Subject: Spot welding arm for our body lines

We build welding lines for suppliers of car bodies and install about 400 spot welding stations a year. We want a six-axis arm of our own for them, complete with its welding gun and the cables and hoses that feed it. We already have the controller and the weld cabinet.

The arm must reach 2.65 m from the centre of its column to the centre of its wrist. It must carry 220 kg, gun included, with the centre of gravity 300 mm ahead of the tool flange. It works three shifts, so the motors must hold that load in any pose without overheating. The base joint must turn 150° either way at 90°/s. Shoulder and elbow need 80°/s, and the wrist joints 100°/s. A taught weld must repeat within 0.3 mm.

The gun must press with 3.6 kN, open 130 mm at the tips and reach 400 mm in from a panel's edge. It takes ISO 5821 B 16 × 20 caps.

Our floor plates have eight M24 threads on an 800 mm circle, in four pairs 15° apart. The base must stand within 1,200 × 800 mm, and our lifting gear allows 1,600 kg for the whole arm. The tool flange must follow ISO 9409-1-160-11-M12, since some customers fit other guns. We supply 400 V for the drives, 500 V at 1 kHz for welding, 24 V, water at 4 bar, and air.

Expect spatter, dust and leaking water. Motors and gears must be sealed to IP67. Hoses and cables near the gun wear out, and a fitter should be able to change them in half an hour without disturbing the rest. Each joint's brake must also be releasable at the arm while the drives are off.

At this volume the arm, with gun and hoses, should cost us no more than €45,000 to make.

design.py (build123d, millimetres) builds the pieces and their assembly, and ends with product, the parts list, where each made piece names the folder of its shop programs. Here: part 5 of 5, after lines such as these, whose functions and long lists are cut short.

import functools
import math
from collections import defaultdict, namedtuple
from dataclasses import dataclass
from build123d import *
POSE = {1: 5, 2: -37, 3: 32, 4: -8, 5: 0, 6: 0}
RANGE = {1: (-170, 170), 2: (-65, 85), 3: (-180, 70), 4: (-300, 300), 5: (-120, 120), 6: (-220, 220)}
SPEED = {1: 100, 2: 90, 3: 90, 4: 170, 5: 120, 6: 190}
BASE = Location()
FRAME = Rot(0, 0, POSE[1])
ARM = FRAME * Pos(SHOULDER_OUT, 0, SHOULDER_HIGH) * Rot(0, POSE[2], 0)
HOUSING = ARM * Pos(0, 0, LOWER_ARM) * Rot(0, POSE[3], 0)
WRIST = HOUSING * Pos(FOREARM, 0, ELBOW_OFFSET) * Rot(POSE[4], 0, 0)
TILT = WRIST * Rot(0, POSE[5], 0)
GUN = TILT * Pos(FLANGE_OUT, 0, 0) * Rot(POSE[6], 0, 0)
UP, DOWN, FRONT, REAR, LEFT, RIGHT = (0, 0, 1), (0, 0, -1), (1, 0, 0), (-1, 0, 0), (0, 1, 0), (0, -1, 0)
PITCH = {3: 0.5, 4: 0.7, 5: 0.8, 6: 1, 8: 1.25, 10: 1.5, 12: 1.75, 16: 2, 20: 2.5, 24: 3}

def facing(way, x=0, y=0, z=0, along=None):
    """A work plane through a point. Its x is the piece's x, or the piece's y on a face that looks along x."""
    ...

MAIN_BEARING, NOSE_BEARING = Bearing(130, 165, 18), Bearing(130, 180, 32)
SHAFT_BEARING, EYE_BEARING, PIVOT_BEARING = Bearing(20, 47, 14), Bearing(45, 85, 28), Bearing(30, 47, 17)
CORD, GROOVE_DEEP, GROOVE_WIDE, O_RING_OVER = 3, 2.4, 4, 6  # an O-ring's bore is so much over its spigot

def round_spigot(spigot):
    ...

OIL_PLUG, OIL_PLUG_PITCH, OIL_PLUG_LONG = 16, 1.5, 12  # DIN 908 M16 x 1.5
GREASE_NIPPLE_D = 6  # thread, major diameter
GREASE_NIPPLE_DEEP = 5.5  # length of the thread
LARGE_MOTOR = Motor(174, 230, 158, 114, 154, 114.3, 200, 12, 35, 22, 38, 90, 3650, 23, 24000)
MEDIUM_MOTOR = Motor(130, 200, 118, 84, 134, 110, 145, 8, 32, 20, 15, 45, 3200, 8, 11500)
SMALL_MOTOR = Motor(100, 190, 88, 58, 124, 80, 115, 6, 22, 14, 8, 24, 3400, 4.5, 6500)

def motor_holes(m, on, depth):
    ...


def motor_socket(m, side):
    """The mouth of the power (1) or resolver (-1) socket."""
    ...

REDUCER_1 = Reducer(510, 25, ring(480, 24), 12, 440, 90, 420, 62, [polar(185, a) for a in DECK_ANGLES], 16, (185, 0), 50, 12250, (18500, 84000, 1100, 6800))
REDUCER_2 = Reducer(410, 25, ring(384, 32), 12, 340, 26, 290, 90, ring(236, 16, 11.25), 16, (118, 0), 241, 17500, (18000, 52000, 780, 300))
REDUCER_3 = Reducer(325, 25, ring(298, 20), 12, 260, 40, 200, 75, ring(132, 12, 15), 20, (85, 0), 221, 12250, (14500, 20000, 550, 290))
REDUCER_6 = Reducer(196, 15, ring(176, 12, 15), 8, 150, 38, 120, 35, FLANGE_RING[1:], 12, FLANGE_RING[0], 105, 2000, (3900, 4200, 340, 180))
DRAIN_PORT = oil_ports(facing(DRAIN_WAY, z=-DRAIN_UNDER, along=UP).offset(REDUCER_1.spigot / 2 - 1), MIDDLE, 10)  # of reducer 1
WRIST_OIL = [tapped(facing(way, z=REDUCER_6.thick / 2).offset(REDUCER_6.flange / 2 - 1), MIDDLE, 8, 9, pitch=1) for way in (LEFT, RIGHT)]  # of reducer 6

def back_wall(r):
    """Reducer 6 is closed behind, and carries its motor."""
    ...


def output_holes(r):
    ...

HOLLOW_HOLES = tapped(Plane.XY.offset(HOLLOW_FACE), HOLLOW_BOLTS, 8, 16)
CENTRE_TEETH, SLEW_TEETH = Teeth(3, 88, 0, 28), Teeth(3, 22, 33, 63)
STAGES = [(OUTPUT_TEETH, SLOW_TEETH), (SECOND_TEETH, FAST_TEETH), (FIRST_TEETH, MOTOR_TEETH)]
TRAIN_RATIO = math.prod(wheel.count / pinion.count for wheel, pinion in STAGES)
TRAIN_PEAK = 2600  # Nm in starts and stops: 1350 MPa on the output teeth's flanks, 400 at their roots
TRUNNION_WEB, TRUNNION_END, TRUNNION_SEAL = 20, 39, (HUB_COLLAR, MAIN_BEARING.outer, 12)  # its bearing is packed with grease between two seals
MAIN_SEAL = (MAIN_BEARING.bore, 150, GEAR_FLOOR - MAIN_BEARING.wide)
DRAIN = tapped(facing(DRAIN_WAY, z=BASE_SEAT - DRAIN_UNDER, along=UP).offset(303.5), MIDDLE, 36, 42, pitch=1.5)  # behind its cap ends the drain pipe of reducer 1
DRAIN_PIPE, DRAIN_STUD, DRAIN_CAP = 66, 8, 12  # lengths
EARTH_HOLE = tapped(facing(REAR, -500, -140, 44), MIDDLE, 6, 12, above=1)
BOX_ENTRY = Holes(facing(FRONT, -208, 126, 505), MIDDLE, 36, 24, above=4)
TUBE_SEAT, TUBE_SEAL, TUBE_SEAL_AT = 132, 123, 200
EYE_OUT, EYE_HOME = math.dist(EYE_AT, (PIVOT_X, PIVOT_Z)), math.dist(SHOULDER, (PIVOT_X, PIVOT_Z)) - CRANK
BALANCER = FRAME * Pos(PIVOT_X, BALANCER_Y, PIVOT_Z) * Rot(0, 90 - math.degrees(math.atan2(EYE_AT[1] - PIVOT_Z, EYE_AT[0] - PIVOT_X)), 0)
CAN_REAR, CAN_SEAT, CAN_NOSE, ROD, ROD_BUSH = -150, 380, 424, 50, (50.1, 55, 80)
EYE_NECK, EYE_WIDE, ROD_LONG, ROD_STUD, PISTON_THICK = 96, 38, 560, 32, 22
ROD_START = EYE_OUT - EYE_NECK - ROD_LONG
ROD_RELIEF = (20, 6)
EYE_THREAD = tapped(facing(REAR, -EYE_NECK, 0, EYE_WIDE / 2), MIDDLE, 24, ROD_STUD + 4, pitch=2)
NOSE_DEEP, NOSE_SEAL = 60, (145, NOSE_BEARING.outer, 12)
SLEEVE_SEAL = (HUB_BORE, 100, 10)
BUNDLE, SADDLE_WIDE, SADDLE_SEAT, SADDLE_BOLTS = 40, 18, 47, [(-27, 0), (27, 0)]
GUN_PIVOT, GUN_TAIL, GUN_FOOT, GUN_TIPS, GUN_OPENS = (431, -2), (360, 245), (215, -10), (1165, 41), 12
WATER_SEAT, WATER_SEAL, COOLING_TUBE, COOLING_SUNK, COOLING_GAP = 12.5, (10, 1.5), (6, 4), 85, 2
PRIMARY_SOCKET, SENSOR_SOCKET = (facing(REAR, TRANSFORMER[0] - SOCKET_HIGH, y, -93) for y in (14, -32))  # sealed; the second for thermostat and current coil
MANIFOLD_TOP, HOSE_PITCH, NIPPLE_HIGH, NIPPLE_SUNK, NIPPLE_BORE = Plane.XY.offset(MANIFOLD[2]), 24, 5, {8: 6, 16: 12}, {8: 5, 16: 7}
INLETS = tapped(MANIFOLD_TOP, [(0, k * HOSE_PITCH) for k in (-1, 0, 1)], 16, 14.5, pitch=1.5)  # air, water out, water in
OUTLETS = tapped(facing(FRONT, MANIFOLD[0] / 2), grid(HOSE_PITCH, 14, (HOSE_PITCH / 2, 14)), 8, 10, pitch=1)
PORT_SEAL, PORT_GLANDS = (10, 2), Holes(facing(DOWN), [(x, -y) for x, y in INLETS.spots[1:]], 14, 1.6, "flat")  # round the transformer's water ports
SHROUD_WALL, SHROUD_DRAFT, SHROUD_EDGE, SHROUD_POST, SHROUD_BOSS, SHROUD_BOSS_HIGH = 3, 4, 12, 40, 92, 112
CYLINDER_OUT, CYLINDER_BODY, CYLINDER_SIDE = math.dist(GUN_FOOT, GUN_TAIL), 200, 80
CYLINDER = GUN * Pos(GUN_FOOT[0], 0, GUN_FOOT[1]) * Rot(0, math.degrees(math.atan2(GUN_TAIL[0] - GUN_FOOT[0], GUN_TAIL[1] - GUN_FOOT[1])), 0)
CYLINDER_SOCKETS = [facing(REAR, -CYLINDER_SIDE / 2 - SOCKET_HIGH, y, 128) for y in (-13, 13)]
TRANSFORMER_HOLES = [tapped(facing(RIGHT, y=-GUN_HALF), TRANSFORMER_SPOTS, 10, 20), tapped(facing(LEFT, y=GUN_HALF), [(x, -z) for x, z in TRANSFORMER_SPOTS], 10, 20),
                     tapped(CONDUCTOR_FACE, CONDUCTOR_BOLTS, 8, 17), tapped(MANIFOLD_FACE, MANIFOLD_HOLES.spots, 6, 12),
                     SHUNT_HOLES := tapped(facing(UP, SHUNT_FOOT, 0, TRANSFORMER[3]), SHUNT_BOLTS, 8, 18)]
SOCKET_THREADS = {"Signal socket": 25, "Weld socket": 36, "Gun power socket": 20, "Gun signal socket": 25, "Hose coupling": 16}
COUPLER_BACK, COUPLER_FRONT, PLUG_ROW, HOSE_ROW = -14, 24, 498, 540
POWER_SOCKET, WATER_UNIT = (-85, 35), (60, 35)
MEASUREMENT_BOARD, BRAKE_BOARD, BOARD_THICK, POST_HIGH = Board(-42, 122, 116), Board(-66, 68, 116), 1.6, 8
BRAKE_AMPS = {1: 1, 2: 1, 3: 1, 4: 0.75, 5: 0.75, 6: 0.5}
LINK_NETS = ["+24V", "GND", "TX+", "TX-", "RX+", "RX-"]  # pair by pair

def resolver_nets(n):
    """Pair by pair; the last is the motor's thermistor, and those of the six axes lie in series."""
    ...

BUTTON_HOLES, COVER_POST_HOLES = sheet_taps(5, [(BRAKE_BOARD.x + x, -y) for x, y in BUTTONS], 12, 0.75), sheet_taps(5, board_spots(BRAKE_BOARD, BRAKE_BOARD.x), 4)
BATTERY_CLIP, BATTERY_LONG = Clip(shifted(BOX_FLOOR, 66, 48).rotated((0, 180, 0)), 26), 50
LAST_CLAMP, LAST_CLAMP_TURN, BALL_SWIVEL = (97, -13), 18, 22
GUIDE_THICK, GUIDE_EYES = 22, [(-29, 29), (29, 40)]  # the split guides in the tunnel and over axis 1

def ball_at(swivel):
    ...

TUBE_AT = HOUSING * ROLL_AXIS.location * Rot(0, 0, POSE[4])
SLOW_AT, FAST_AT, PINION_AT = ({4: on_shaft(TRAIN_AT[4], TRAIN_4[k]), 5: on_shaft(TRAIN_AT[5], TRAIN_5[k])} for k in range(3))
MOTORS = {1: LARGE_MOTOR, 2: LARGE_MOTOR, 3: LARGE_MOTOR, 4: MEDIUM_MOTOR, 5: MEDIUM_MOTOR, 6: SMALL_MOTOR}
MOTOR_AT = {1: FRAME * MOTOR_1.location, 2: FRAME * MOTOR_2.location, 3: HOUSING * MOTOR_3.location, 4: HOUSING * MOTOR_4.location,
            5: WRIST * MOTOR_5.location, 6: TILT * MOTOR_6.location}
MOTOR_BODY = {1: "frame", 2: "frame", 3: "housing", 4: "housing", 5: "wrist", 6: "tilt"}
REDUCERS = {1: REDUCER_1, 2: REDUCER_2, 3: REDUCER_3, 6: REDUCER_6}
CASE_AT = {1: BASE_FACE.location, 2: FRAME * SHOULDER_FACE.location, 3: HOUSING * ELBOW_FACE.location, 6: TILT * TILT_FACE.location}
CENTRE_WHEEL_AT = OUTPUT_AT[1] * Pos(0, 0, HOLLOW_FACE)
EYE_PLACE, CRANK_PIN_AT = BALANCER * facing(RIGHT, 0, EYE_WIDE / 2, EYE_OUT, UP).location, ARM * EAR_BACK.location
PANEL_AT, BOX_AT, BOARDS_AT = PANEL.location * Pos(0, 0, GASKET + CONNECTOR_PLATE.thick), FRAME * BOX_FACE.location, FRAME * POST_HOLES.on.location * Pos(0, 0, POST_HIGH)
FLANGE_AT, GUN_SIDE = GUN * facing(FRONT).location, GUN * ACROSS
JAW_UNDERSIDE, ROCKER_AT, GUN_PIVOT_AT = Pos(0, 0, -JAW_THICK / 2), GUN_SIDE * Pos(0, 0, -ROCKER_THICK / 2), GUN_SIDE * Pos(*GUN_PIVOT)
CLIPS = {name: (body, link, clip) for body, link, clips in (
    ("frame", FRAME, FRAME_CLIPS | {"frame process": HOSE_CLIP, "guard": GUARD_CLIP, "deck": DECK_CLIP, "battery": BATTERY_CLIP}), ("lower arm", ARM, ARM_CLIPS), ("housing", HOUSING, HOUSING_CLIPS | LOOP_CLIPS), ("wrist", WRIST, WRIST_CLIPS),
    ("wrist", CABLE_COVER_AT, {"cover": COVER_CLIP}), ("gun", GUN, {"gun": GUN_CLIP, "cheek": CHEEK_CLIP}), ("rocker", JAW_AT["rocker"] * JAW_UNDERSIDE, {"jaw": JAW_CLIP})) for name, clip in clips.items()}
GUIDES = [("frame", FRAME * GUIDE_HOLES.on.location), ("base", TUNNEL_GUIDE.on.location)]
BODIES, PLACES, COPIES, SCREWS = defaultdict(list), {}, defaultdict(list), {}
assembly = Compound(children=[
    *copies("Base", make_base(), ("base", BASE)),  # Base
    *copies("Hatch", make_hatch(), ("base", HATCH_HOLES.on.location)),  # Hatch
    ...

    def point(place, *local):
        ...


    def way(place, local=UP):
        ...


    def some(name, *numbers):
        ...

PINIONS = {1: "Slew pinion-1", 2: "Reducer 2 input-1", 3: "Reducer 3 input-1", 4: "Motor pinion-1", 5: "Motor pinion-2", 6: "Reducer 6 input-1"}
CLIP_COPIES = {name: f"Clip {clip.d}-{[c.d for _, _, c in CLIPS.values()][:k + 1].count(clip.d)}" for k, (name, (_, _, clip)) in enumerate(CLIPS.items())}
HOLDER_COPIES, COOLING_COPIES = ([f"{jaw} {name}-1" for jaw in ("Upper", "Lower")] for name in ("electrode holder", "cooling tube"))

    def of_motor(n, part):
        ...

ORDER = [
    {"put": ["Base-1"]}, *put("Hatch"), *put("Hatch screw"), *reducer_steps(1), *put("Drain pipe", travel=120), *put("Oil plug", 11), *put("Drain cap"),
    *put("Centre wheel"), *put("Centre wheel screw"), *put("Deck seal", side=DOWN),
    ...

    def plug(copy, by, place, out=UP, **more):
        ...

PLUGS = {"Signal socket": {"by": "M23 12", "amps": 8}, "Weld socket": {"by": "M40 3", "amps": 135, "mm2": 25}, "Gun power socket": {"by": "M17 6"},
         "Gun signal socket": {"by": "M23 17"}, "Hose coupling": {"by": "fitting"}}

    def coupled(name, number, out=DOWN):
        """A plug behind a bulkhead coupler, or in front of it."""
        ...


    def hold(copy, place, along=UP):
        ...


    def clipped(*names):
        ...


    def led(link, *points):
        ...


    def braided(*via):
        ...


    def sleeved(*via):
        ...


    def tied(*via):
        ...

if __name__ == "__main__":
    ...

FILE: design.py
    def cable(kind, d, start, end, nets, colours, amps, pins=None, far=1):
        cores = [[net, str(pin), str(k + far), colour, 0 if net.startswith("PE") else amps] for k, (net, colour, pin) in enumerate(zip(nets, colours, pins or range(1, 9)))]
        return {"kind": kind, "d": d, "from": start, "to": end, "cores": cores}

    DUTY = 0.75  # root mean square of the motors' currents over a cycle at full payload, as a share of the rated ones

    def motor_cable(n, start, end, first=1):
        m = MOTORS.get(n, MEDIUM_MOTOR)
        size, d = {LARGE_MOTOR: ("4 PTFE", 10), MEDIUM_MOTOR: ("1.5", 8), SMALL_MOTOR: ("0.75", 6.5)}[m]
        return cable(f"4x{size} screened robot cable", d, start, end, [f"{core}{n}" for core in ("U", "V", "W", "PE")], ["brown", "black", "grey", "green-yellow"], DUTY * m.amps, range(first, first + 4))

    def signal_cable(nets, start, end, pins=None, far=1):
        """Each two nets share a twisted pair; the screen is bonded to the shell of the round plug."""
        return cable(f"{len(nets)}x0.14 screened robot cable, twisted pairs", {4: 4.4, 6: 5, 8: 5.4}[len(nets)], start, end, nets,
                     ["white", "brown", "green", "yellow", "grey", "pink", "blue", "red"], 0.3, pins, far)

    def hose(colour, d, start, end):
        return {"kind": f"{colour} PU hose {d}x{round(0.66 * d)}", "d": d, "from": start, "to": end}

    def guided(eye):
        return {name: hold(f"Cable guide-{k}", at * Pos(0, GUIDE_EYES[eye][0], GUIDE_THICK / 2)) for name, k, (_, at) in zip(("guide", "base"), (1, 3), GUIDES)}

    ANGLED = {1: {"exit": way(FRAME, (0, -1, -1))}, 2: {"exit": way(FRAME, (0, -1, -1))}, 4: {"exit": way(HOUSING, FRONT)}}
    DRIVE_HARNESS = {
        "name": "Drives", "after": "Box grommet-1",
        "ends": {
            "power": plug("Power socket-1", "heavy-duty", PANEL_AT * Pos(*POWER_SOCKET, -12), DOWN, fitted_in_place=True, amps=25), "signal": coupled("Signal socket", 1),
            **{name: {"board": "Measurement board-1", "ref": ref, "fitted_in_place": True, "keyed": f"label {name}"} for name, ref in (("link", "J1"), ("arm resolvers", "J2"), ("wrist resolvers", "J3"))},
            **{name: {"board": "Brake board-1", "ref": ref, "fitted_in_place": True, "keyed": f"label {name}"} for name, ref in (("brake supply", "J1"), ("brakes", "J2"))},
            **{f"motor {n}": plug(of_motor(n, "motor"), "M23 6" if m is LARGE_MOTOR else "M17 6", MOTOR_AT[n] * motor_socket(m, 1).location, keyed=f"label MP{n}", **ANGLED.get(n, {})) for n, m in MOTORS.items()},
            **{f"resolver {n}": plug(of_motor(n, "motor"), "M12 8", MOTOR_AT[n] * motor_socket(m, -1).location, keyed=f"label FB{n}", **ANGLED.get(n, {})) for n, m in MOTORS.items()},
            "earth": plug("Earth screw-1", "ring M6", EARTH_HOLE.on.location, RIGHT) | {"row": REAR},
        },
        "holds": {**clipped("pedestal", "deck", "lower cup", "upper cup", "elbow", "nose", "loop", "wrist"), **guided(0),
                  "box": hold("Box grommet-1", FRAME * BOX_ENTRY.on.offset(-5).location), "fork": {"at": point(FRAME, 30, -29, 455), "along": way(FRAME, (1, 0, 1))}},
        "runs": [
            tied("power", 296, "base"), tied("signal", 283, "base"), ["power", 230, *led(BASE, (-530, -100, 100), (-515, -130, 125)), "earth"],
            tied("base", 950, *led(BASE, (-220, -40, 110), (-110, -140, 55), (30, -175, 45), (140, -110, 50), (100, -40, 105), (3, -29, 195)), "guide"), ["guide", 88, "fork"],
            tied("fork", 350, *led(FRAME, (-35, 0, 425), (-90, 50, 450), (-115, 105, 490), (-160, 124, 504)), "box"),
            *(tied("box", long, end) for end, long in (("link", 240), ("arm resolvers", 255), ("wrist resolvers", 245), ("brake supply", 240), ("brakes", 225))),
            braided("fork", 300, *led(FRAME, (85, 45, 480), (135, 130, 490)), "pedestal"),
            *(["pedestal", long, *led(FRAME, (245, 145, 600), (215, 190, z)), f"{end} 2"] for end, long, z in (("motor", 325, 715), ("resolver", 275, 665))),
            *(["fork", long, *led(FRAME, (80, -5, 498), (108, y, 520)), f"{end} 1"] for end, long, y in (("motor", 280, 105), ("resolver", 235, 55))),
            braided("fork", 280, *led(FRAME, (75, -90, 450), (70, -160, 440), (98, -222, 452)), "deck"),
            braided("deck", 450, *led(FRAME, (190, -240, 620), (265, -215, 720)), "lower cup"),
            braided("lower cup", 1100, *led(ARM, (0, -165, 200), (0, -190, 600), (0, -255, 950)), "upper cup"),
            braided("upper cup", 600, *led(HOUSING, (-15, -305, 30), (40, -332, 75), (150, -328, 100), (240, -270, 100), (258, -180, 100)), "elbow"),
            braided("elbow", 126, "nose"),
            *(["nose", 265, *led(HOUSING, (248, 105, z + 25), (210, 158, z)), f"{end} 3"] for end, z in (("motor", -30), ("resolver", 30))),
            braided("nose", 655, *led(HOUSING, (232, 120, 55), (205, 200, -30), (90, 195, -100), (-50, 168, -130)), "loop"),
            *(["nose", 480, *led(HOUSING, (205, 140, 80), (130, 255, z - 30), (50, 290, z)), f"{end} 4"] for end, z in (("motor", 200), ("resolver", 158))),
            braided("loop", 2100, *led(HOUSING, (-310, 60, -90), (-450, 5, 40), (-472, 0, 125), (-425, 0, 174), (-370, 0, 178), (-220, 0, 178), (150, 0, 176), (500, 0, 175)),
                    *led(WRIST, (-500, 10, -22), (-445, 75, -5), (-400, 138, 20), (-320, 146, 50), (-262, 134, 64)), "wrist"),
            *(["wrist", long, *led(WRIST, (-160, 112, 62), (-122, 116, 15), (-160, 114, z)), f"{end} 5"] for end, long, z in (("motor", 270, -30), ("resolver", 250, -8))),
            *(["wrist", 280, *led(WRIST, (-120, 140, 55), (-45, 160, 25 + z)), f"{end} 6"] for end, z in (("motor", -17), ("resolver", 17))),
        ],
        "wires": [["PE", "power.25", "earth.1", "4 mm2 green-yellow"], *(wire for n, amps in BRAKE_AMPS.items() for wire in (
            [f"BRAKE{n}", f"brakes.{n}", f"motor {n}.5", "AWG20 flex red", amps], ["GND", f"brakes.{n + 6}", f"motor {n}.6", "AWG20 flex black", amps]))],
        "cables": [
            *(motor_cable(n, "power", f"motor {n}", 4 * n - 3) for n in MOTORS),
            *(signal_cable(resolver_nets(n), start, f"resolver {n}", range(8 * k + 1, 8 * k + 9))
              for start, axes in (("arm resolvers", (1, 2, 3)), ("wrist resolvers", (4, 5, 6))) for k, n in enumerate(axes)),
            signal_cable(LINK_NETS, "signal", "link"),
            cable("3x1.0 robot cable", 6.5, "signal", "brake supply", ["+24V", "GND", "RELEASE"], ["brown", "blue", "black"], sum(BRAKE_AMPS.values()), (7, 8, 9)),
        ],
    }

    LINES = {"air": "blue", "water out": "red", "water in": "green"}
    SUPPLIES = {"weld": "Weld socket", "power": "Gun power socket", "signal": "Gun signal socket"}

    def at_elbow(out):
        return {f"elbow {end}": coupled(name, 2, out) for end, name in SUPPLIES.items()} | {f"elbow {line}": coupled("Hose coupling", k, out) for k, line in enumerate(LINES, 1)}

    def process_lines(start, end, sensors):
        return {"wires": [[net, f"{start} weld.{k}", f"{end} weld.{k}", f"25 mm2 flex 600 V {colour}", amps]
                          for k, (net, colour, amps) in enumerate((("WELD U", "black", 55), ("WELD V", "black", 55), ("PE", "green-yellow", 0)), 1)],
                "cables": [motor_cable(7, f"{start} power", f"{end} power"), signal_cable(resolver_nets(7), f"{start} signal", f"{end} signal"),
                           signal_cable(["THERMO A", "THERMO B", "COIL A", "COIL B"], f"{start} signal", sensors, range(9, 13), 9 if sensors == f"{end} signal" else 1),
                           *(hose(colour, 16, f"{start} {line}", f"{end} {line}") for line, colour in LINES.items())]}

    DRESS_PACK = {
        "name": "Dress pack", "after": "Box grommet-1",
        "ends": {
            **{f"base {end}": coupled(name, 1) for end, name in SUPPLIES.items()}, **at_elbow(UP),
            **{f"base {line}": plug("Water and air unit-1", "fitting", PANEL_AT * Pos(WATER_UNIT[0] + (k - 1) * HOSE_PITCH, WATER_UNIT[1], -12), DOWN) for k, line in enumerate(LINES)},
        },
        "holds": {**clipped("frame process", "guard", "nose process"), **guided(1),
                  **{f"clamp {k}": hold(copy, PLACES[copy] * ball_at(swivel)) for k, copy, swivel in ((1, "Ball joint-1", 0), (2, "Ball joint-2", 0), (4, "Elbow ball joint-1", BALL_SWIVEL))}},
        "runs": [
            *([f"base {end}", long, "base"] for end, long in (("weld", 254), ("power", 300), ("signal", 304), ("air", 338), ("water out", 341), ("water in", 346))),
            tied("base", 1080, *led(BASE, (-220, 50, 60), (-120, 165, 45), (35, 210, 45), (170, 140, 45), (165, 35, 70), (80, 15, 115), (8, 29, 188)), "guide"),
            tied("guide", 595, *led(FRAME, (2, 36, 490), (0, 52, 610), (-35, 82, 730), (-115, 106, 793)), "frame process"),
            tied("frame process", 700, *led(FRAME, (-305, 95, 835), (-395, 30, 850), (-465, -70, 852), (-525, -180, 825), (-550, -275, 755)), "guard"),
            tied("guard", 348, *led(FRAME, (-460, -342, 597), (-350, -364, 592)), "clamp 1"),
            {"via": ["clamp 1", 1090, *led(FRAME, (40, -352, 630), (180, -328, 725), (240, -316, 870), (195, -319, 1015)), "clamp 2", 1503, *led(ARM, (15, -382, 890), (15, -382, 950)),
                     *led(HOUSING, (44, -432, -11), (96, -522, 168), (211, -492, 301), (257, -340, 344)), "clamp 4"], "cover": "conduit 52"},
            tied("clamp 4", 400, *led(HOUSING, (232, -65, 338), (213, 20, 349), (207, 95, 312), (205, 127, 255)), "nose process"),
            *(["nose process", long, *led(HOUSING, *fan), f"elbow {end}"] for end, long, *fan in (
                ("signal", 525, (196, 150, 100), (190, 150, -10), (205, 125, -125), (150, 98, -178)),
                ("power", 570, (228, 178, 100), (262, 235, 0), (240, 225, -115), (155, 185, -178)),
                ("weld", 590, (232, 180, 100), (295, 215, -10), (285, 185, -135), (185, 140, -192)),
                ("air", 585, (222, 172, 100), (240, 185, 0), (210, 165, -115), (125, 120, -208)),
                ("water out", 670, (236, 185, 100), (295, 225, -30), (255, 205, -155), (160, 165, -222)),
                ("water in", 600, (226, 190, 100), (248, 212, 10), (225, 205, -100), (135, 180, -200)))),
        ],
        **process_lines("base", "elbow", "elbow signal"),
    }
    WRIST_PACK = {
        "name": "Wrist pack", "after": "Clevis screw-1",
        "ends": {
            **at_elbow(DOWN), "gun weld": plug("Transformer-1", place=GUN * PRIMARY_SOCKET.location, fitted_in_place=True, **PLUGS["Weld socket"]),
            "gun sensors": plug("Transformer-1", "M12 4", GUN * SENSOR_SOCKET.location, fitted_in_place=True),
            "gun power": plug("Gun cylinder-1", "M17 6", CYLINDER * CYLINDER_SOCKETS[0].location, fitted_in_place=True),
            "gun signal": plug("Gun cylinder-1", "M12 8", CYLINDER * CYLINDER_SOCKETS[1].location, fitted_in_place=True),
            **{f"gun {line}": plug(copy, "fitting", PLACES[copy] * Pos(0, 0, NIPPLE_HIGH)) for line, copy in zip(LINES, some("Large nipple"))},
        },
        "holds": {**clipped("loop process", "cover", "gun"), **{name: hold(copy, PLACES[copy] * Pos(0, BUNDLE / 2, SADDLE_WIDE / 2)) for name, copy in zip(("tilt", "drum", "wrap"), some("Hose saddle"))}},
        "runs": [
            *([f"elbow {end}", long, "loop process"] for end, long in (("weld", 149), ("power", 192), ("signal", 180), ("air", 248), ("water out", 244), ("water in", 248))),
            braided("loop process", 2270, *led(HOUSING, (-330, 120, -160), (-480, 70, -50), (-525, 25, 100), (-475, 4, 188), (-385, 0, 210), (-220, 0, 210), (150, 0, 210), (480, 0, 208)),
                    *led(WRIST, (-560, 16, 22), (-470, 66, 88), (-410, 150, 100)), "cover"),
            sleeved("cover", 560, *led(WRIST, (-150, 212, 10), (0, 215, -40), (130, 180, -50)), "tilt"),
            sleeved("tilt", 1000, *led(GUN, (-20, 150, 75), (110, 138, 115), (260, 130, 70), (270, 130, -80), (150, 130, -140), (30, 125, -90)), "drum"),
            tied("drum", 252, *led(GUN, (-76, 98, 62), (-72, 50, 105), (-61, -5, 116)), "wrap"),
            tied("wrap", 600, *led(GUN, (-66, -118, 35), (-68, -132, -60), (-46, -108, -155), (-5, -55, -198), (70, 5, -190)), "gun"),
            ["gun", 125, "gun weld"], ["gun", 175, "gun sensors"], *(["gun", 130, f"gun {line}"] for line in LINES),
            *(sleeved("wrap", long, *led(GUN, (-52, -92, 92), (-40, y - 92, 140), (10, y - 55, 185), (80, y - 22, 228), (138, y - 5, 185)), end) for end, long, y in (("gun power", 440, -13), ("gun signal", 450, 5))),
        ],
        **process_lines("elbow", "gun", "gun sensors"),
    }

    def jaw_hoses(name, nipples, **more):
        ends = [f"{end} {line}" for line in ("water in", "water out") for end in ("manifold", "jaw")]
        return {"name": name, "after": "Small nipple-1", "cables": [hose(LINES[line], 8, f"manifold {line}", f"jaw {line}") for line in ("water in", "water out")],
                "ends": {end: plug(copy, "fitting", PLACES[copy] * Pos(0, 0, NIPPLE_HIGH)) for end, copy in zip(ends, some("Small nipple", *nipples))}, **more}

    JAW_HOSES = [
        jaw_hoses("Fixed jaw hoses", (2, 8, 1, 7), runs=[
            [f"manifold {line}", long, *led(GUN, (350, 82, z - 60), (560, 80, z - 40), (670, 70, z - 45), (715, 34, z - 20), (900, 36, z)), f"jaw {line}"]
            for line, long, z in (("water in", 780, -105), ("water out", 790, -95))]),
        jaw_hoses("Moving jaw hoses", (3, 6, 4, 5), holds=clipped("cheek", "jaw"), runs=[
            *([f"manifold {line}", long, *led(GUN, (x, 92, -140)), "cheek"] for line, long, x in (("water in", 162, 312), ("water out", 140, 296))),
            tied("cheek", 592, *led(GUN, (385, 68, 45), (480, 42, 115), (600, 50, 160), (700, 52, 168)), "jaw"),
            *(["jaw", long, *led(GUN, (x, 58, 156)), f"jaw {line}"] for line, long, x in (("water in", 240, 960), ("water out", 275, 985)))]),
    ]
    CELL_LEAD = {
        "name": "Cell lead", "after": "Box gasket-1", "runs": [["cell", 130, "board"]],
        "ends": {"cell": plug("Battery-1", "lead", PLACES["Battery-1"] * Pos(0, 0, BATTERY_LONG)), "board": {"board": "Measurement board-1", "ref": "J4"}},
        "wires": [["CELL", "cell.1", "board.1", "AWG24 red", 0.01], ["GND", "cell.2", "board.2", "AWG24 black", 0.01]],
    }

    def made(material, finish, *names, **more):
        return {name: {"folder": name.lower().replace(" ", "_"), "material": material, "finish": finish, **more} for name in names}

    def bought(name, what, finish, grams, **more):
        return {name: {"bought": what, "finish": finish, "grams": round(grams), **more}}

    def thread(male, d, pitch, start, end, place=Location()):
        return {"male": male, "d": d, "pitch": pitch, "from": point(place, 0, 0, start), "to": point(place, 0, 0, end)}

    def threads(*features):
        return [thread(False, f.d, f.pitch or PITCH[f.d], 0, -f.depth, place) for f in features for place in f.places()]

    def motor_pieces(size, m):
        unit = f"AC servo motor {m.side} mm, 400 V, {m.rated} Nm, {m.peak} Nm peak, {m.rpm} rpm, {m.amps} A, with 24 V spring brake of {round(1.4 * m.rated)} Nm, resolver and thermistor"
        parts = (("motor", WHITE, 0.33), ("stator", "copper", 0.33), ("rotor", "steel", 0.2), ("brake", "blackened steel", 0.125), ("resolver", "brass", 0.015))
        return {k: v for part, finish, share in parts for k, v in bought(f"{size} {part}", unit, finish, share * m.grams).items()} | o_ring(f"{size} motor seal", *round_spigot(m.spigot))

    def reducer_pieces(n):
        r = REDUCERS[n]
        unit = f"cycloidal reducer {r.flange} mm, ratio {r.ratio}, {r.peak} Nm peak, with main bearings and output seal"
        case, output, bearing, sun = r.grams
        ports = {1: [DRAIN_PORT], 6: [motor_holes(SMALL_MOTOR, facing(DOWN, z=-r.deep), back_wall(r)), *WRIST_OIL]}.get(n, [])
        return (bought(f"Reducer {n} case", unit, "black paint" if n == 6 else WHITE, case, threads=threads(*ports))
                | bought(f"Reducer {n} output", unit, "steel", output, threads=threads(output_holes(r))) | bought(f"Reducer {n} bearing", unit, "steel", bearing)
                | bought(f"Reducer {n} input", unit, "steel", sun, threads=threads(HOLLOW_HOLES) if n == 1 else []) | o_ring(f"Reducer {n} seal", *round_spigot(r.spigot)))

    def o_ring(name, bore, cord):
        return {name: {"bought": f"ORING {bore}x{cord}"}}

    def bearing_pieces(name, kind, b, grams):
        unit = f"{kind}, {b.bore} x {b.outer} x {b.wide}"
        return bought(f"{name} bearing inner", unit, "steel", 0.4 * grams) | bought(f"{name} bearing outer", unit, "steel", 0.6 * grams)

    def lip_seal(name, sizes):
        return bought(name, "rotary shaft seal {} x {} x {}, NBR".format(*sizes), "black rubber", sizes[1] / 2, material="rubber NBR")

    def hinge(name, on, moves, place, axis=UP, **more):
        return {"name": name, "type": "hinge", "on": on, "moves": moves, "at": point(place), "axis": way(place, axis), **more}

    def axis(n, on, moves, place, about):
        return hinge(f"axis {n}", on, moves, place, about, range=[end - POSE[n] for end in RANGE[n]])

    def mesh(follows, drive, wheel, pinion, between, sign=-1):
        return {"follows": follows, "drive": drive, "ratio": sign * wheel.count / pinion.count, "between": between}

    def pressed(*pairs):
        return [[a, b, "press"] for a, b in pairs]

    GUN_THRUST, TIP_FORCE = 15000, 3600
    WHITE, IRON, GEAR_STEEL, LIGHT_ALLOY = "#ecebe8 paint", "ductile iron", "case-hardening steel 16MnCr5", "aluminium 6061-T6"
    PAINTED_OVER = ("Reducer 2 screw", "Reducer 3 screw", "Lower hub screw", "Upper hub screw", "Wrist screw", "Post screw")
    RATIO = {1: REDUCER_1.ratio * CENTRE_TEETH.count / SLEW_TEETH.count, 2: REDUCER_2.ratio, 3: REDUCER_3.ratio, 4: TRAIN_RATIO, 5: TRAIN_RATIO, 6: REDUCER_6.ratio}
    GAIN = {n: ratio * (0.8 if n in REDUCERS else 0.93) for n, ratio in RATIO.items()}

    product = {
        "name": "Six-axis spot welding robot",
        "yearly": 400,
        "pieces": {
            **made(IRON, WHITE, "Base", "Frame", "Lower arm", "Balancer housing", "Arm housing", "Arm tube", "Wrist housing", "Tilt housing"),
            **made("aluminium A356", WHITE, "Gear cover", "Wrist cover", "Cable cover"),
            **made(GEAR_STEEL, "steel", "Centre wheel", "Slew pinion", "Motor pinion", "First wheel", "Fast shaft", "Second wheel", "Slow shaft", "Output wheel"),
            **made("mild steel S235", WHITE, "Hatch", "Connector plate", "Box cover", "Balancer lid", "Deck bracket"), **made("mild steel S235", "zinc steel", "Clamp bracket"),
            **made("mild steel S235", "#3a3f42 paint", "Guard", "Loop bracket", "Hose bracket"), **made(LIGHT_ALLOY, "black paint", "Hose drum", "Hose post"),
            **made("steel C45", "zinc steel", "Trunnion", "Piston", "Pivot pin", "Stop pin", "Eye ring", "Crank spacer", "Crank washer", "Protection tube", "Cable sleeve", "Nut plate"),
            **made("spring steel", "steel", "Bearing shim"), **made("alloy steel 42CrMo4", "steel", "Eccentric sleeve"), **made("phosphor bronze", "bronze", "Gun spacer"),
            **made("alloy steel 42CrMo4", "blackened steel", "Crank pin", "Gun pin", "Foot pin", "Tool flange"),
            **made(LIGHT_ALLOY, "aluminium", "Gun bracket", "Gun cheek", "Clamp foot", "Clamp cap", "Packer", "Button guard"),
            **made("aluminium 7075-T6", "nickel", "Rocker", "Moving jaw", "Fixed jaw"),
            **made("copper", "copper", "Upper electrode holder", "Lower electrode holder"),  # of grade CuCr1Zr (CW106C), which yields at 350 MPa
            **made("copper", "tin", "Conductor"),
            **made("phenolic laminate", "brown plastic", "Insulator", "Insulating sleeve", "Pin bush"),
            **made("ABS V0", "#ecebe8 plastic", "Right shroud", "Left shroud"),
            **made("rubber NBR", "black rubber", "Panel gasket", "Box gasket"),
            **made("FR4", "green plastic", "Measurement board", "Brake board"),
            **made("spring steel", "blackened steel", "Outer spring", "Middle spring", "Inner spring"),
            **made("steel C45", WHITE, "Rod eye", threads=threads(EYE_THREAD)),
            **made("alloy steel 42CrMo4", "steel", "Pull rod", threads=[thread(True, EYE_THREAD.d, EYE_THREAD.pitch, ROD_LONG + ROD_RELIEF[1], ROD_LONG + ROD_STUD)]),
            **made("brass C360", "brass", "Manifold", "Water sleeve"), **made("acetal (POM)", "black plastic", "Cable guide", "Hose saddle"),
            **motor_pieces("Large", LARGE_MOTOR), **motor_pieces("Medium", MEDIUM_MOTOR), **motor_pieces("Small", SMALL_MOTOR),
            **reducer_pieces(1), **reducer_pieces(2), **reducer_pieces(3), **reducer_pieces(6),
            **bearing_pieces("Main", "angular contact ball bearing 71826", MAIN_BEARING, 780), **bearing_pieces("Shaft", "cylindrical roller bearing NJ204 C3", SHAFT_BEARING, 110),
            **bearing_pieces("Nose", "tapered roller bearing 32926", NOSE_BEARING, 2400), **lip_seal("Trunnion seal", TRUNNION_SEAL),
            **bought("Grease nipple", "grease nipple M6, DIN 71412 A, straight", "zinc steel", 3, material="zinc steel", threads=[thread(True, GREASE_NIPPLE_D, 1, -GREASE_NIPPLE_DEEP, 0)]),
            **bearing_pieces("Eye", "sealed spherical roller bearing BS2-2209", EYE_BEARING, 660), **bearing_pieces("Gun", "needle roller bearing NA4906, greased", PIVOT_BEARING, 100),
            **lip_seal("Main seal", MAIN_SEAL), **lip_seal("Nose seal", NOSE_SEAL), **lip_seal("Sleeve seal", SLEEVE_SEAL), **o_ring("Tube seal", TUBE_SEAL, CORD), **o_ring("Deck seal", *round_spigot(REDUCER_1.output)),
            **bought("Rod bush", "pair of wrapped bronze bushes 50 x 55 x 40", "bronze", 250), **bought("Pivot bush", "flanged bronze bush 40 x 44 x 20.5, PTFE-lined, self-lubricating", "bronze", 70),
            **bought("Key", "parallel key DIN 6885 A 10 x 8 x 18", "steel", 10), **bought("Damper", "polyurethane buffer block 52 x 30 x 28 with two steel sleeves", "#ecebe8 plastic", 60),
            **bought("Oil plug", "screw plug DIN908 M16x1.5 with sealing ring", "zinc steel", 24, threads=[thread(True, OIL_PLUG, OIL_PLUG_PITCH, 0, -OIL_PLUG_LONG)]),
            **bought("Drain cap", "blanking plug M36x1.5, polyamide", "black plastic", 25, threads=[thread(True, DRAIN.d, DRAIN.pitch, 0, -DRAIN_CAP)]),
            **bought("Drain pipe", "hexagon extension M16x1.5 x 66, male and female, with sealing ring", "zinc steel", 170,
                     threads=[thread(True, OIL_PLUG, OIL_PLUG_PITCH, 0, -DRAIN_STUD), thread(False, OIL_PLUG, OIL_PLUG_PITCH, DRAIN_PIPE, DRAIN_PIPE - OIL_PLUG_LONG - 3)]),
            **bought("Hub cap", "sealing end cap 85 x 10, NBR on steel", "black rubber", 65, material="rubber NBR"),
            **bought("Port liner", "abrasion hose 58 x 68, cut aslant", "black rubber", 90, material="rubber NBR"),
            **bought("Box grommet", "split cable entry seal 36", "black rubber", 15, material="rubber NBR"),
            **bought("Sleeve grommet", "pipe end grommet 78, ribbed", "black rubber", 15, material="rubber NBR"),
            **{k: v for name in ("Ball joint", "Elbow ball joint") for k, v in bought(name, "split ball joint insert for conduit 69, swivels 25 degrees", "black plastic", 130, material="PA6").items()},
            **bought("Slide sleeve", "split slide insert with trumpet mouths for conduit 69", "black plastic", 60, material="PA6"),
            **bought("Port cap", "sealing end cap 62 x 8, NBR on steel", "black rubber", 30, material="rubber NBR"),
            **bought("Board post", "hexagon standoff M4 x 8, male and female", "brass", 3, threads=[thread(True, 4, 0.7, 0, -5), thread(False, 4, 0.7, POST_HIGH, 2)]),
            **bought("Battery", "primary lithium cell, size C, 3.6 V 7.2 Ah, fused, with lead", "blue plastic", 60),
            **bought("Power socket", "heavy-duty bulkhead coupler, 32 poles, 500 V 25 A", "grey paint", 280),
            **{k: v for name, what, grams in (
                ("Signal socket", "M23 signal bulkhead coupler, 12 poles, 160 V 8 A", 80), ("Gun signal socket", "M23 signal bulkhead coupler, 17 poles, 125 V 7 A", 80),
                ("Gun power socket", "M17 power bulkhead coupler, 6 poles, 630 V 14 A", 50), ("Weld socket", "M40 weld power bulkhead coupler, 3 poles, 690 V 135 A", 220),
                ("Hose coupling", "bulkhead hose coupling M16x1.5, 10 bar", 60))
               for k, v in bought(name, what, "steel", grams, threads=[thread(True, SOCKET_THREADS[name], 1.5, 0, COUPLER_BACK)]).items()},
            **bought("Water and air unit", "water and air valve block, 10 bar, 24 V, with flow and pressure switch on its own M12 socket", "aluminium", 1500),
            **bought("Transformer", "water-cooled 1 kHz weld transformer with rectifier, 500 V, 60 kVA, with thermostat, current coil and IP67 sockets", "dark grey paint", 22000, threads=threads(*TRANSFORMER_HOLES)),
            **bought("Large nipple", "hose nipple M16x1.5", "brass", 14, threads=[thread(True, INLETS.d, INLETS.pitch, 0, -NIPPLE_SUNK[16])]),
            **bought("Small nipple", "hose nipple M8x1", "brass", 5, threads=[thread(True, OUTLETS.d, OUTLETS.pitch, 0, -NIPPLE_SUNK[8])]),
            **bought("Port plug", "screw plug M8x1 with sealing ring", "zinc steel", 4, threads=[thread(True, OUTLETS.d, OUTLETS.pitch, 0, -NIPPLE_SUNK[8])]),
            **bought("Brake button", "sealed push button M12, 24 V 2 A, with board pins", "black plastic", 6, threads=[thread(True, BUTTON_HOLES.d, BUTTON_HOLES.pitch, 0, -8)]),
            **bought("Shunt", "flexible shunt, 600 mm2 of tinned, woven copper wire", "copper", 1200, material="wire webbing"),
            **bought("Gun cylinder", GUN_DRIVE := f"roller screw servo actuator 400 V, {GUN_THRUST // 1000} kN, stroke 50, with resolver", "black paint", 7000), **bought("Gun rod", GUN_DRIVE, "steel", 1200),
            **{k: v for _, _, clip in CLIPS.values() for k, v in bought(f"Clip {clip.d}", f"P-clip {clip.d} mm, rubber-lined steel, M6", "zinc steel", clip.d).items()},
            **{name: {"bought": size, "finish": WHITE if name in PAINTED_OVER else "zinc steel"} for name, size in SCREWS.items()},
            "Cover dowel": {"bought": "ISO2338 6x14"}, "Flange dowel": {"bought": "ISO2338 12x24"}, "Reducer dowel": {"bought": "ISO2338 12x24"}, "Hub dowel": {"bought": "ISO2338 10x20"}, "Clevis pin": {"bought": "ISO2338 16x80"},
            **o_ring("Water seal", *WATER_SEAL), **o_ring("Port seal", *PORT_SEAL), **bought("Rod seal", "rod wiper 50 x 62 x 7, NBR on steel", "black rubber", 15, material="rubber NBR"),
            **{k: v for jaw in ("Upper", "Lower") for k, v in bought(f"{jaw} cooling tube", "PTFE hose 6 x 4", "white plastic", 7, material="PTFE", flexible=True).items()},
            **bought("Electrode cap", "electrode cap ISO 5821 B 16 x 20, CuCrZr", "copper", 23), **bought("Fork bush", "flanged plain bush 16 x 18 x 12, flange 24, plastic", "dark grey plastic", 1, material="filled pa6 with solid lubricant"),
            **bought("Shroud post", "hexagon standoff M6 x 40, male and female, steel", "zinc steel", 27, threads=[thread(True, 6, 1, 0, -10), thread(False, 6, 1, SHROUD_POST, SHROUD_POST - 11)]),
            "Clevis screw": {"bought": "ISO4026 M6x12"}, "Post washer": {"bought": "ISO7089 M6"}, "Guide washer": {"bought": "ISO7089 M6"}, "Shroud washer": {"bought": "ISO7089 M12"},
            "Fixed jaw washer": {"bought": "ISO7089 M12"}, "Moving jaw nut": {"bought": "ISO4032 M12"}, "Holder nut": {"bought": "ISO4032 M6"},
        },
        "bodies": dict(BODIES),
        "joins": [
            *pressed(*((PINIONS[n], of_motor(n, "rotor")) for n in MOTORS), *zip(some("First wheel"), some("Fast shaft")), *zip(some("Second wheel"), some("Slow shaft")),
                     *zip(some("Shaft bearing inner"), [f"{shaft} shaft-{k}" for k in (1, 2) for shaft in ("Fast", "Fast", "Slow", "Slow")]),
                     *zip(some("Main bearing inner"), ("Output wheel-1", "Output wheel-2", "Trunnion-1")), ("Nose bearing inner-1", "Arm tube-1"), ("Nose bearing outer-1", "Arm housing-1"),
                     *(pair for name in ("Main bearing outer", "Main seal") for pair in zip(some(name), ("Arm housing-1", "Wrist housing-1", "Wrist housing-1", "Arm housing-1"))),
                     *((ring_, "Rocker-1") for ring_ in some("Gun bearing outer")), *((bush, "Balancer housing-1") for bush in some("Pivot bush") + some("Rod bush") + some("Rod seal")),
                     *zip(some("Shaft bearing outer"), some("Eccentric sleeve")), *zip(some("Eccentric sleeve"), 2 * ["Arm housing-1", "Gear cover-1"] + 2 * ["Wrist housing-1", "Wrist cover-1"]),
                     *((ring_, "Gun pin-1") for ring_ in some("Gun bearing inner")), ("Port cap-1", "Frame-1"),
                     ("Nose seal-1", "Arm housing-1"), ("Sleeve seal-1", "Gear cover-1"), ("Cable sleeve-1", "Output wheel-1"), ("Cable sleeve-1", "Arm tube-1"),
                     ("Eye bearing outer-1", "Rod eye-1"), ("Crank pin-1", "Lower arm-1"), ("Stop pin-1", "Frame-1"),
                     ("Hub cap-1", "Output wheel-2"), ("Trunnion seal-1", "Wrist housing-1"), ("Port liner-1", "Wrist housing-1"), *((bush, "Gun rod-1") for bush in some("Fork bush")),
                     *zip(some("Reducer dowel"), (f"Reducer {n} output-1" for n in REDUCERS)), *zip(some("Hub dowel"), ("Arm tube-1", "Tilt housing-1", "Arm tube-1")),
                     *zip(some("Cover dowel"), 2 * ["Arm housing-1"] + 2 * ["Wrist housing-1"]), *zip(COOLING_COPIES, some("Water sleeve")),
                     ("Protection tube-1", "Frame-1"), ("Box grommet-1", "Frame-1"), ("Sleeve grommet-1", "Cable sleeve-1"), ("Flange dowel-1", "Tool flange-1"), ("Clevis pin-1", "Rocker-1"),
                     *zip(some("Electrode cap"), HOLDER_COPIES)),
            *([jaw, holder, "clamp"] for jaw, holder in zip(("Moving jaw-1", "Fixed jaw-1"), HOLDER_COPIES)), [CLIP_COPIES["battery"], "Battery-1", "clamp"],
            *([button, "Brake board-1", "solder"] for button in some("Brake button")),
        ],
        "joints": [
            axis(1, "base", "frame", FRAME, UP), axis(2, "frame", "lower arm", ARM, LEFT), axis(3, "lower arm", "housing", HOUSING, LEFT),
            axis(4, "housing", "wrist", TUBE_AT, UP), axis(5, "wrist", "tilt", TILT, LEFT), axis(6, "tilt", "gun", CASE_AT[6], UP),
            hinge("gun", "gun", "rocker", GUN_PIVOT_AT, range=[0, GUN_OPENS]),  # from new caps on 1 mm of sheet; the last 8 mm of the stroke go on, for cap wear and the jaws' flex
            hinge("centre wheel", "frame", "centre wheel", CENTRE_WHEEL_AT),
            *(hinge(f"rotor {n}", MOTOR_BODY[n], f"rotor {n}", MOTOR_AT[n], DOWN if n in (4, 5) else UP) for n in MOTORS),
            *(hinge(f"{shaft} {n}", MOTOR_BODY[n], f"{shaft} {n}", at[n]) for n in (4, 5) for shaft, at in (("slow", SLOW_AT), ("fast", FAST_AT))),
            hinge("balancer", "frame", "balancer", BALANCER, RIGHT, range=[-8, 32]),
            {**hinge("pull rod", "balancer", "pull rod", BALANCER * Pos(0, 0, CAN_SEAT), range=[math.floor(EYE_HOME - EYE_OUT), 188]), "type": "slide"},
            hinge("gun cylinder", "gun", "gun cylinder", CYLINDER, RIGHT, range=[0, 8]),
            {**hinge("gun rod", "gun cylinder", "gun rod", CYLINDER * Pos(0, 0, CYLINDER_BODY), range=[-42, 0]), "type": "slide"},
        ],
        "loops": [{"between": ["pull rod", "lower arm"], "at": point(EYE_PLACE, 0, 0, EYE_WIDE / 2), "axis": way(ARM, LEFT)},
                  {"between": ["gun rod", "rocker"], "at": point(GUN_SIDE, *GUN_TAIL), "axis": way(GUN, LEFT)}],
        "couples": [
            {"follows": "centre wheel", "drive": "axis 1", "ratio": -REDUCER_1.ratio, "between": ["Reducer 1 input-1", "Reducer 1 output-1"], "unit": True},
            mesh("rotor 1", "centre wheel", CENTRE_TEETH, SLEW_TEETH, ["Slew pinion-1", "Centre wheel-1"]),
            *({"follows": f"rotor {n}", "drive": f"axis {n}", "ratio": sign * RATIO[n], "between": [f"Reducer {n} input-1", f"Reducer {n} output-1"], "unit": True}
              for n, sign in ((2, 1), (3, -1), (6, -1))),
            *(couple for n, k in ((4, 1), (5, 2)) for couple in (
                mesh(f"slow {n}", f"axis {n}", *STAGES[0], [f"Slow shaft-{k}", f"Output wheel-{k}"], 1), mesh(f"fast {n}", f"slow {n}", *STAGES[1], [f"Fast shaft-{k}", f"Second wheel-{k}"]),
                mesh(f"rotor {n}", f"fast {n}", *STAGES[2], [f"Motor pinion-{k}", f"First wheel-{k}"]))),
        ],
        "springs": [{"copy": f"{size} spring-1", "from": ["pull rod", point(BALANCER, 0, 0, ROD_START)], "to": ["balancer", point(BALANCER, 0, 0, CAN_SEAT)]} for size in ("Outer", "Middle", "Inner")],
        "slings": [["Shunt-1", "gun", "rocker"]],  # a copper braid that carries current, and is never taut
        "drives": [*({"joint": f"axis {n}", "by": [of_motor(n, "stator"), of_motor(n, "rotor")], "rated": round(m.rated * GAIN[n]),
                      "peak": min(round(m.peak * GAIN[n]), REDUCERS[n].peak if n in REDUCERS else TRAIN_PEAK), "speed": SPEED[n], "brake": True} for n, m in MOTORS.items()),
                   {"joint": "gun", "by": ["Gun cylinder-1", "Gun rod-1"], "rated": 1500, "peak": 2750, "speed": 30}],
        "tools": [{"on": "Tool flange-1", "at": point(GUN), "payload_kg": 220}],  # the gun is part of this payload
        # Supply rails, all from the controller and the weld cabinet, which stand apart; their stop circuit cuts the drives, the weld power and the brake release:
        #   drives, 400 V three-phase: motors 1 to 3 at 23 A (54 A peak) on 4 mm2, motors 4, 5 and gun at 8 A on 1.5 mm2, motor 6 at 4.5 A on 0.75 mm2; earth to each motor and to the base
        #   brake release, 24 V 5 A, and standing 24 V for the buttons: signal socket to the brake board, and from there a pair to each motor's plug
        #   logic, 24 V 0.3 A, with RS-422: signal socket to the measurement board, and from there a screened cable to each resolver and thermistor; with the supply off, a 3.6 V cell pulses the resolvers and counts their turns
        #   weld inverter, 500 V 1 kHz 55 A (170 A for a tenth of the time): weld socket to the transformer on 25 mm2; the gun's resolver and thermistor, and the transformer's thermostat and current coil, go to the gun signal socket
        "harnesses": [DRIVE_HARNESS, DRESS_PACK, WRIST_PACK, *JAW_HOSES, CELL_LEAD],
        "order": ORDER,
        "tolerances": {"together": [["Arm housing", "Gear cover"], ["Wrist housing", "Wrist cover"]]},  # the dowel holes are reamed through cover and housing, which then stay a pair
        "show": [
            {"move": {"axis 1": -45, "axis 2": 55, "axis 3": -15, "axis 5": -30, "axis 4": 8, "gun": GUN_OPENS}, "seconds": 1.4}, {"move": {"gun": 0}, "seconds": 0.5},
            {"move": {"gun": GUN_OPENS}, "seconds": 0.5},
            {"move": {"axis 1": 25, "axis 2": 45, "axis 3": -30, "axis 4": 70, "axis 5": 50, "axis 6": -150}, "seconds": 1.5}, {"move": {"gun": 0}, "seconds": 0.5},
            {"move": {"gun": GUN_OPENS}, "seconds": 0.5}, {"move": {**{f"axis {n}": 0 for n in MOTORS}, "gun": 0}, "seconds": 1.4},
        ],
        "stands": False,
        "mounted": ["Base-1"],
        "spec": {"grams": 1380000,  # arm 1250 kg; gun 100 kg and dress pack 30 kg are estimates
                 "ip": 67,  # of motors and gear cases; the board box is only splash-proof, and the cable ways and the gun are open
                 "work": [{"drive": "gun rod", "by": "motor", "out": "gun", "travel": GUN_OPENS, "newtons": TIP_FORCE * (GUN_TIPS[0] - GUN_PIVOT[0]), "rated": GUN_THRUST}],
                 "flows": [{"of": "water", "bar": 4, "in": point(PLACES[f"Small nipple-{k + 1}"]), "out": point(PLACES[f"Small nipple-{k}"])} for k in (5, 7)]},
    }
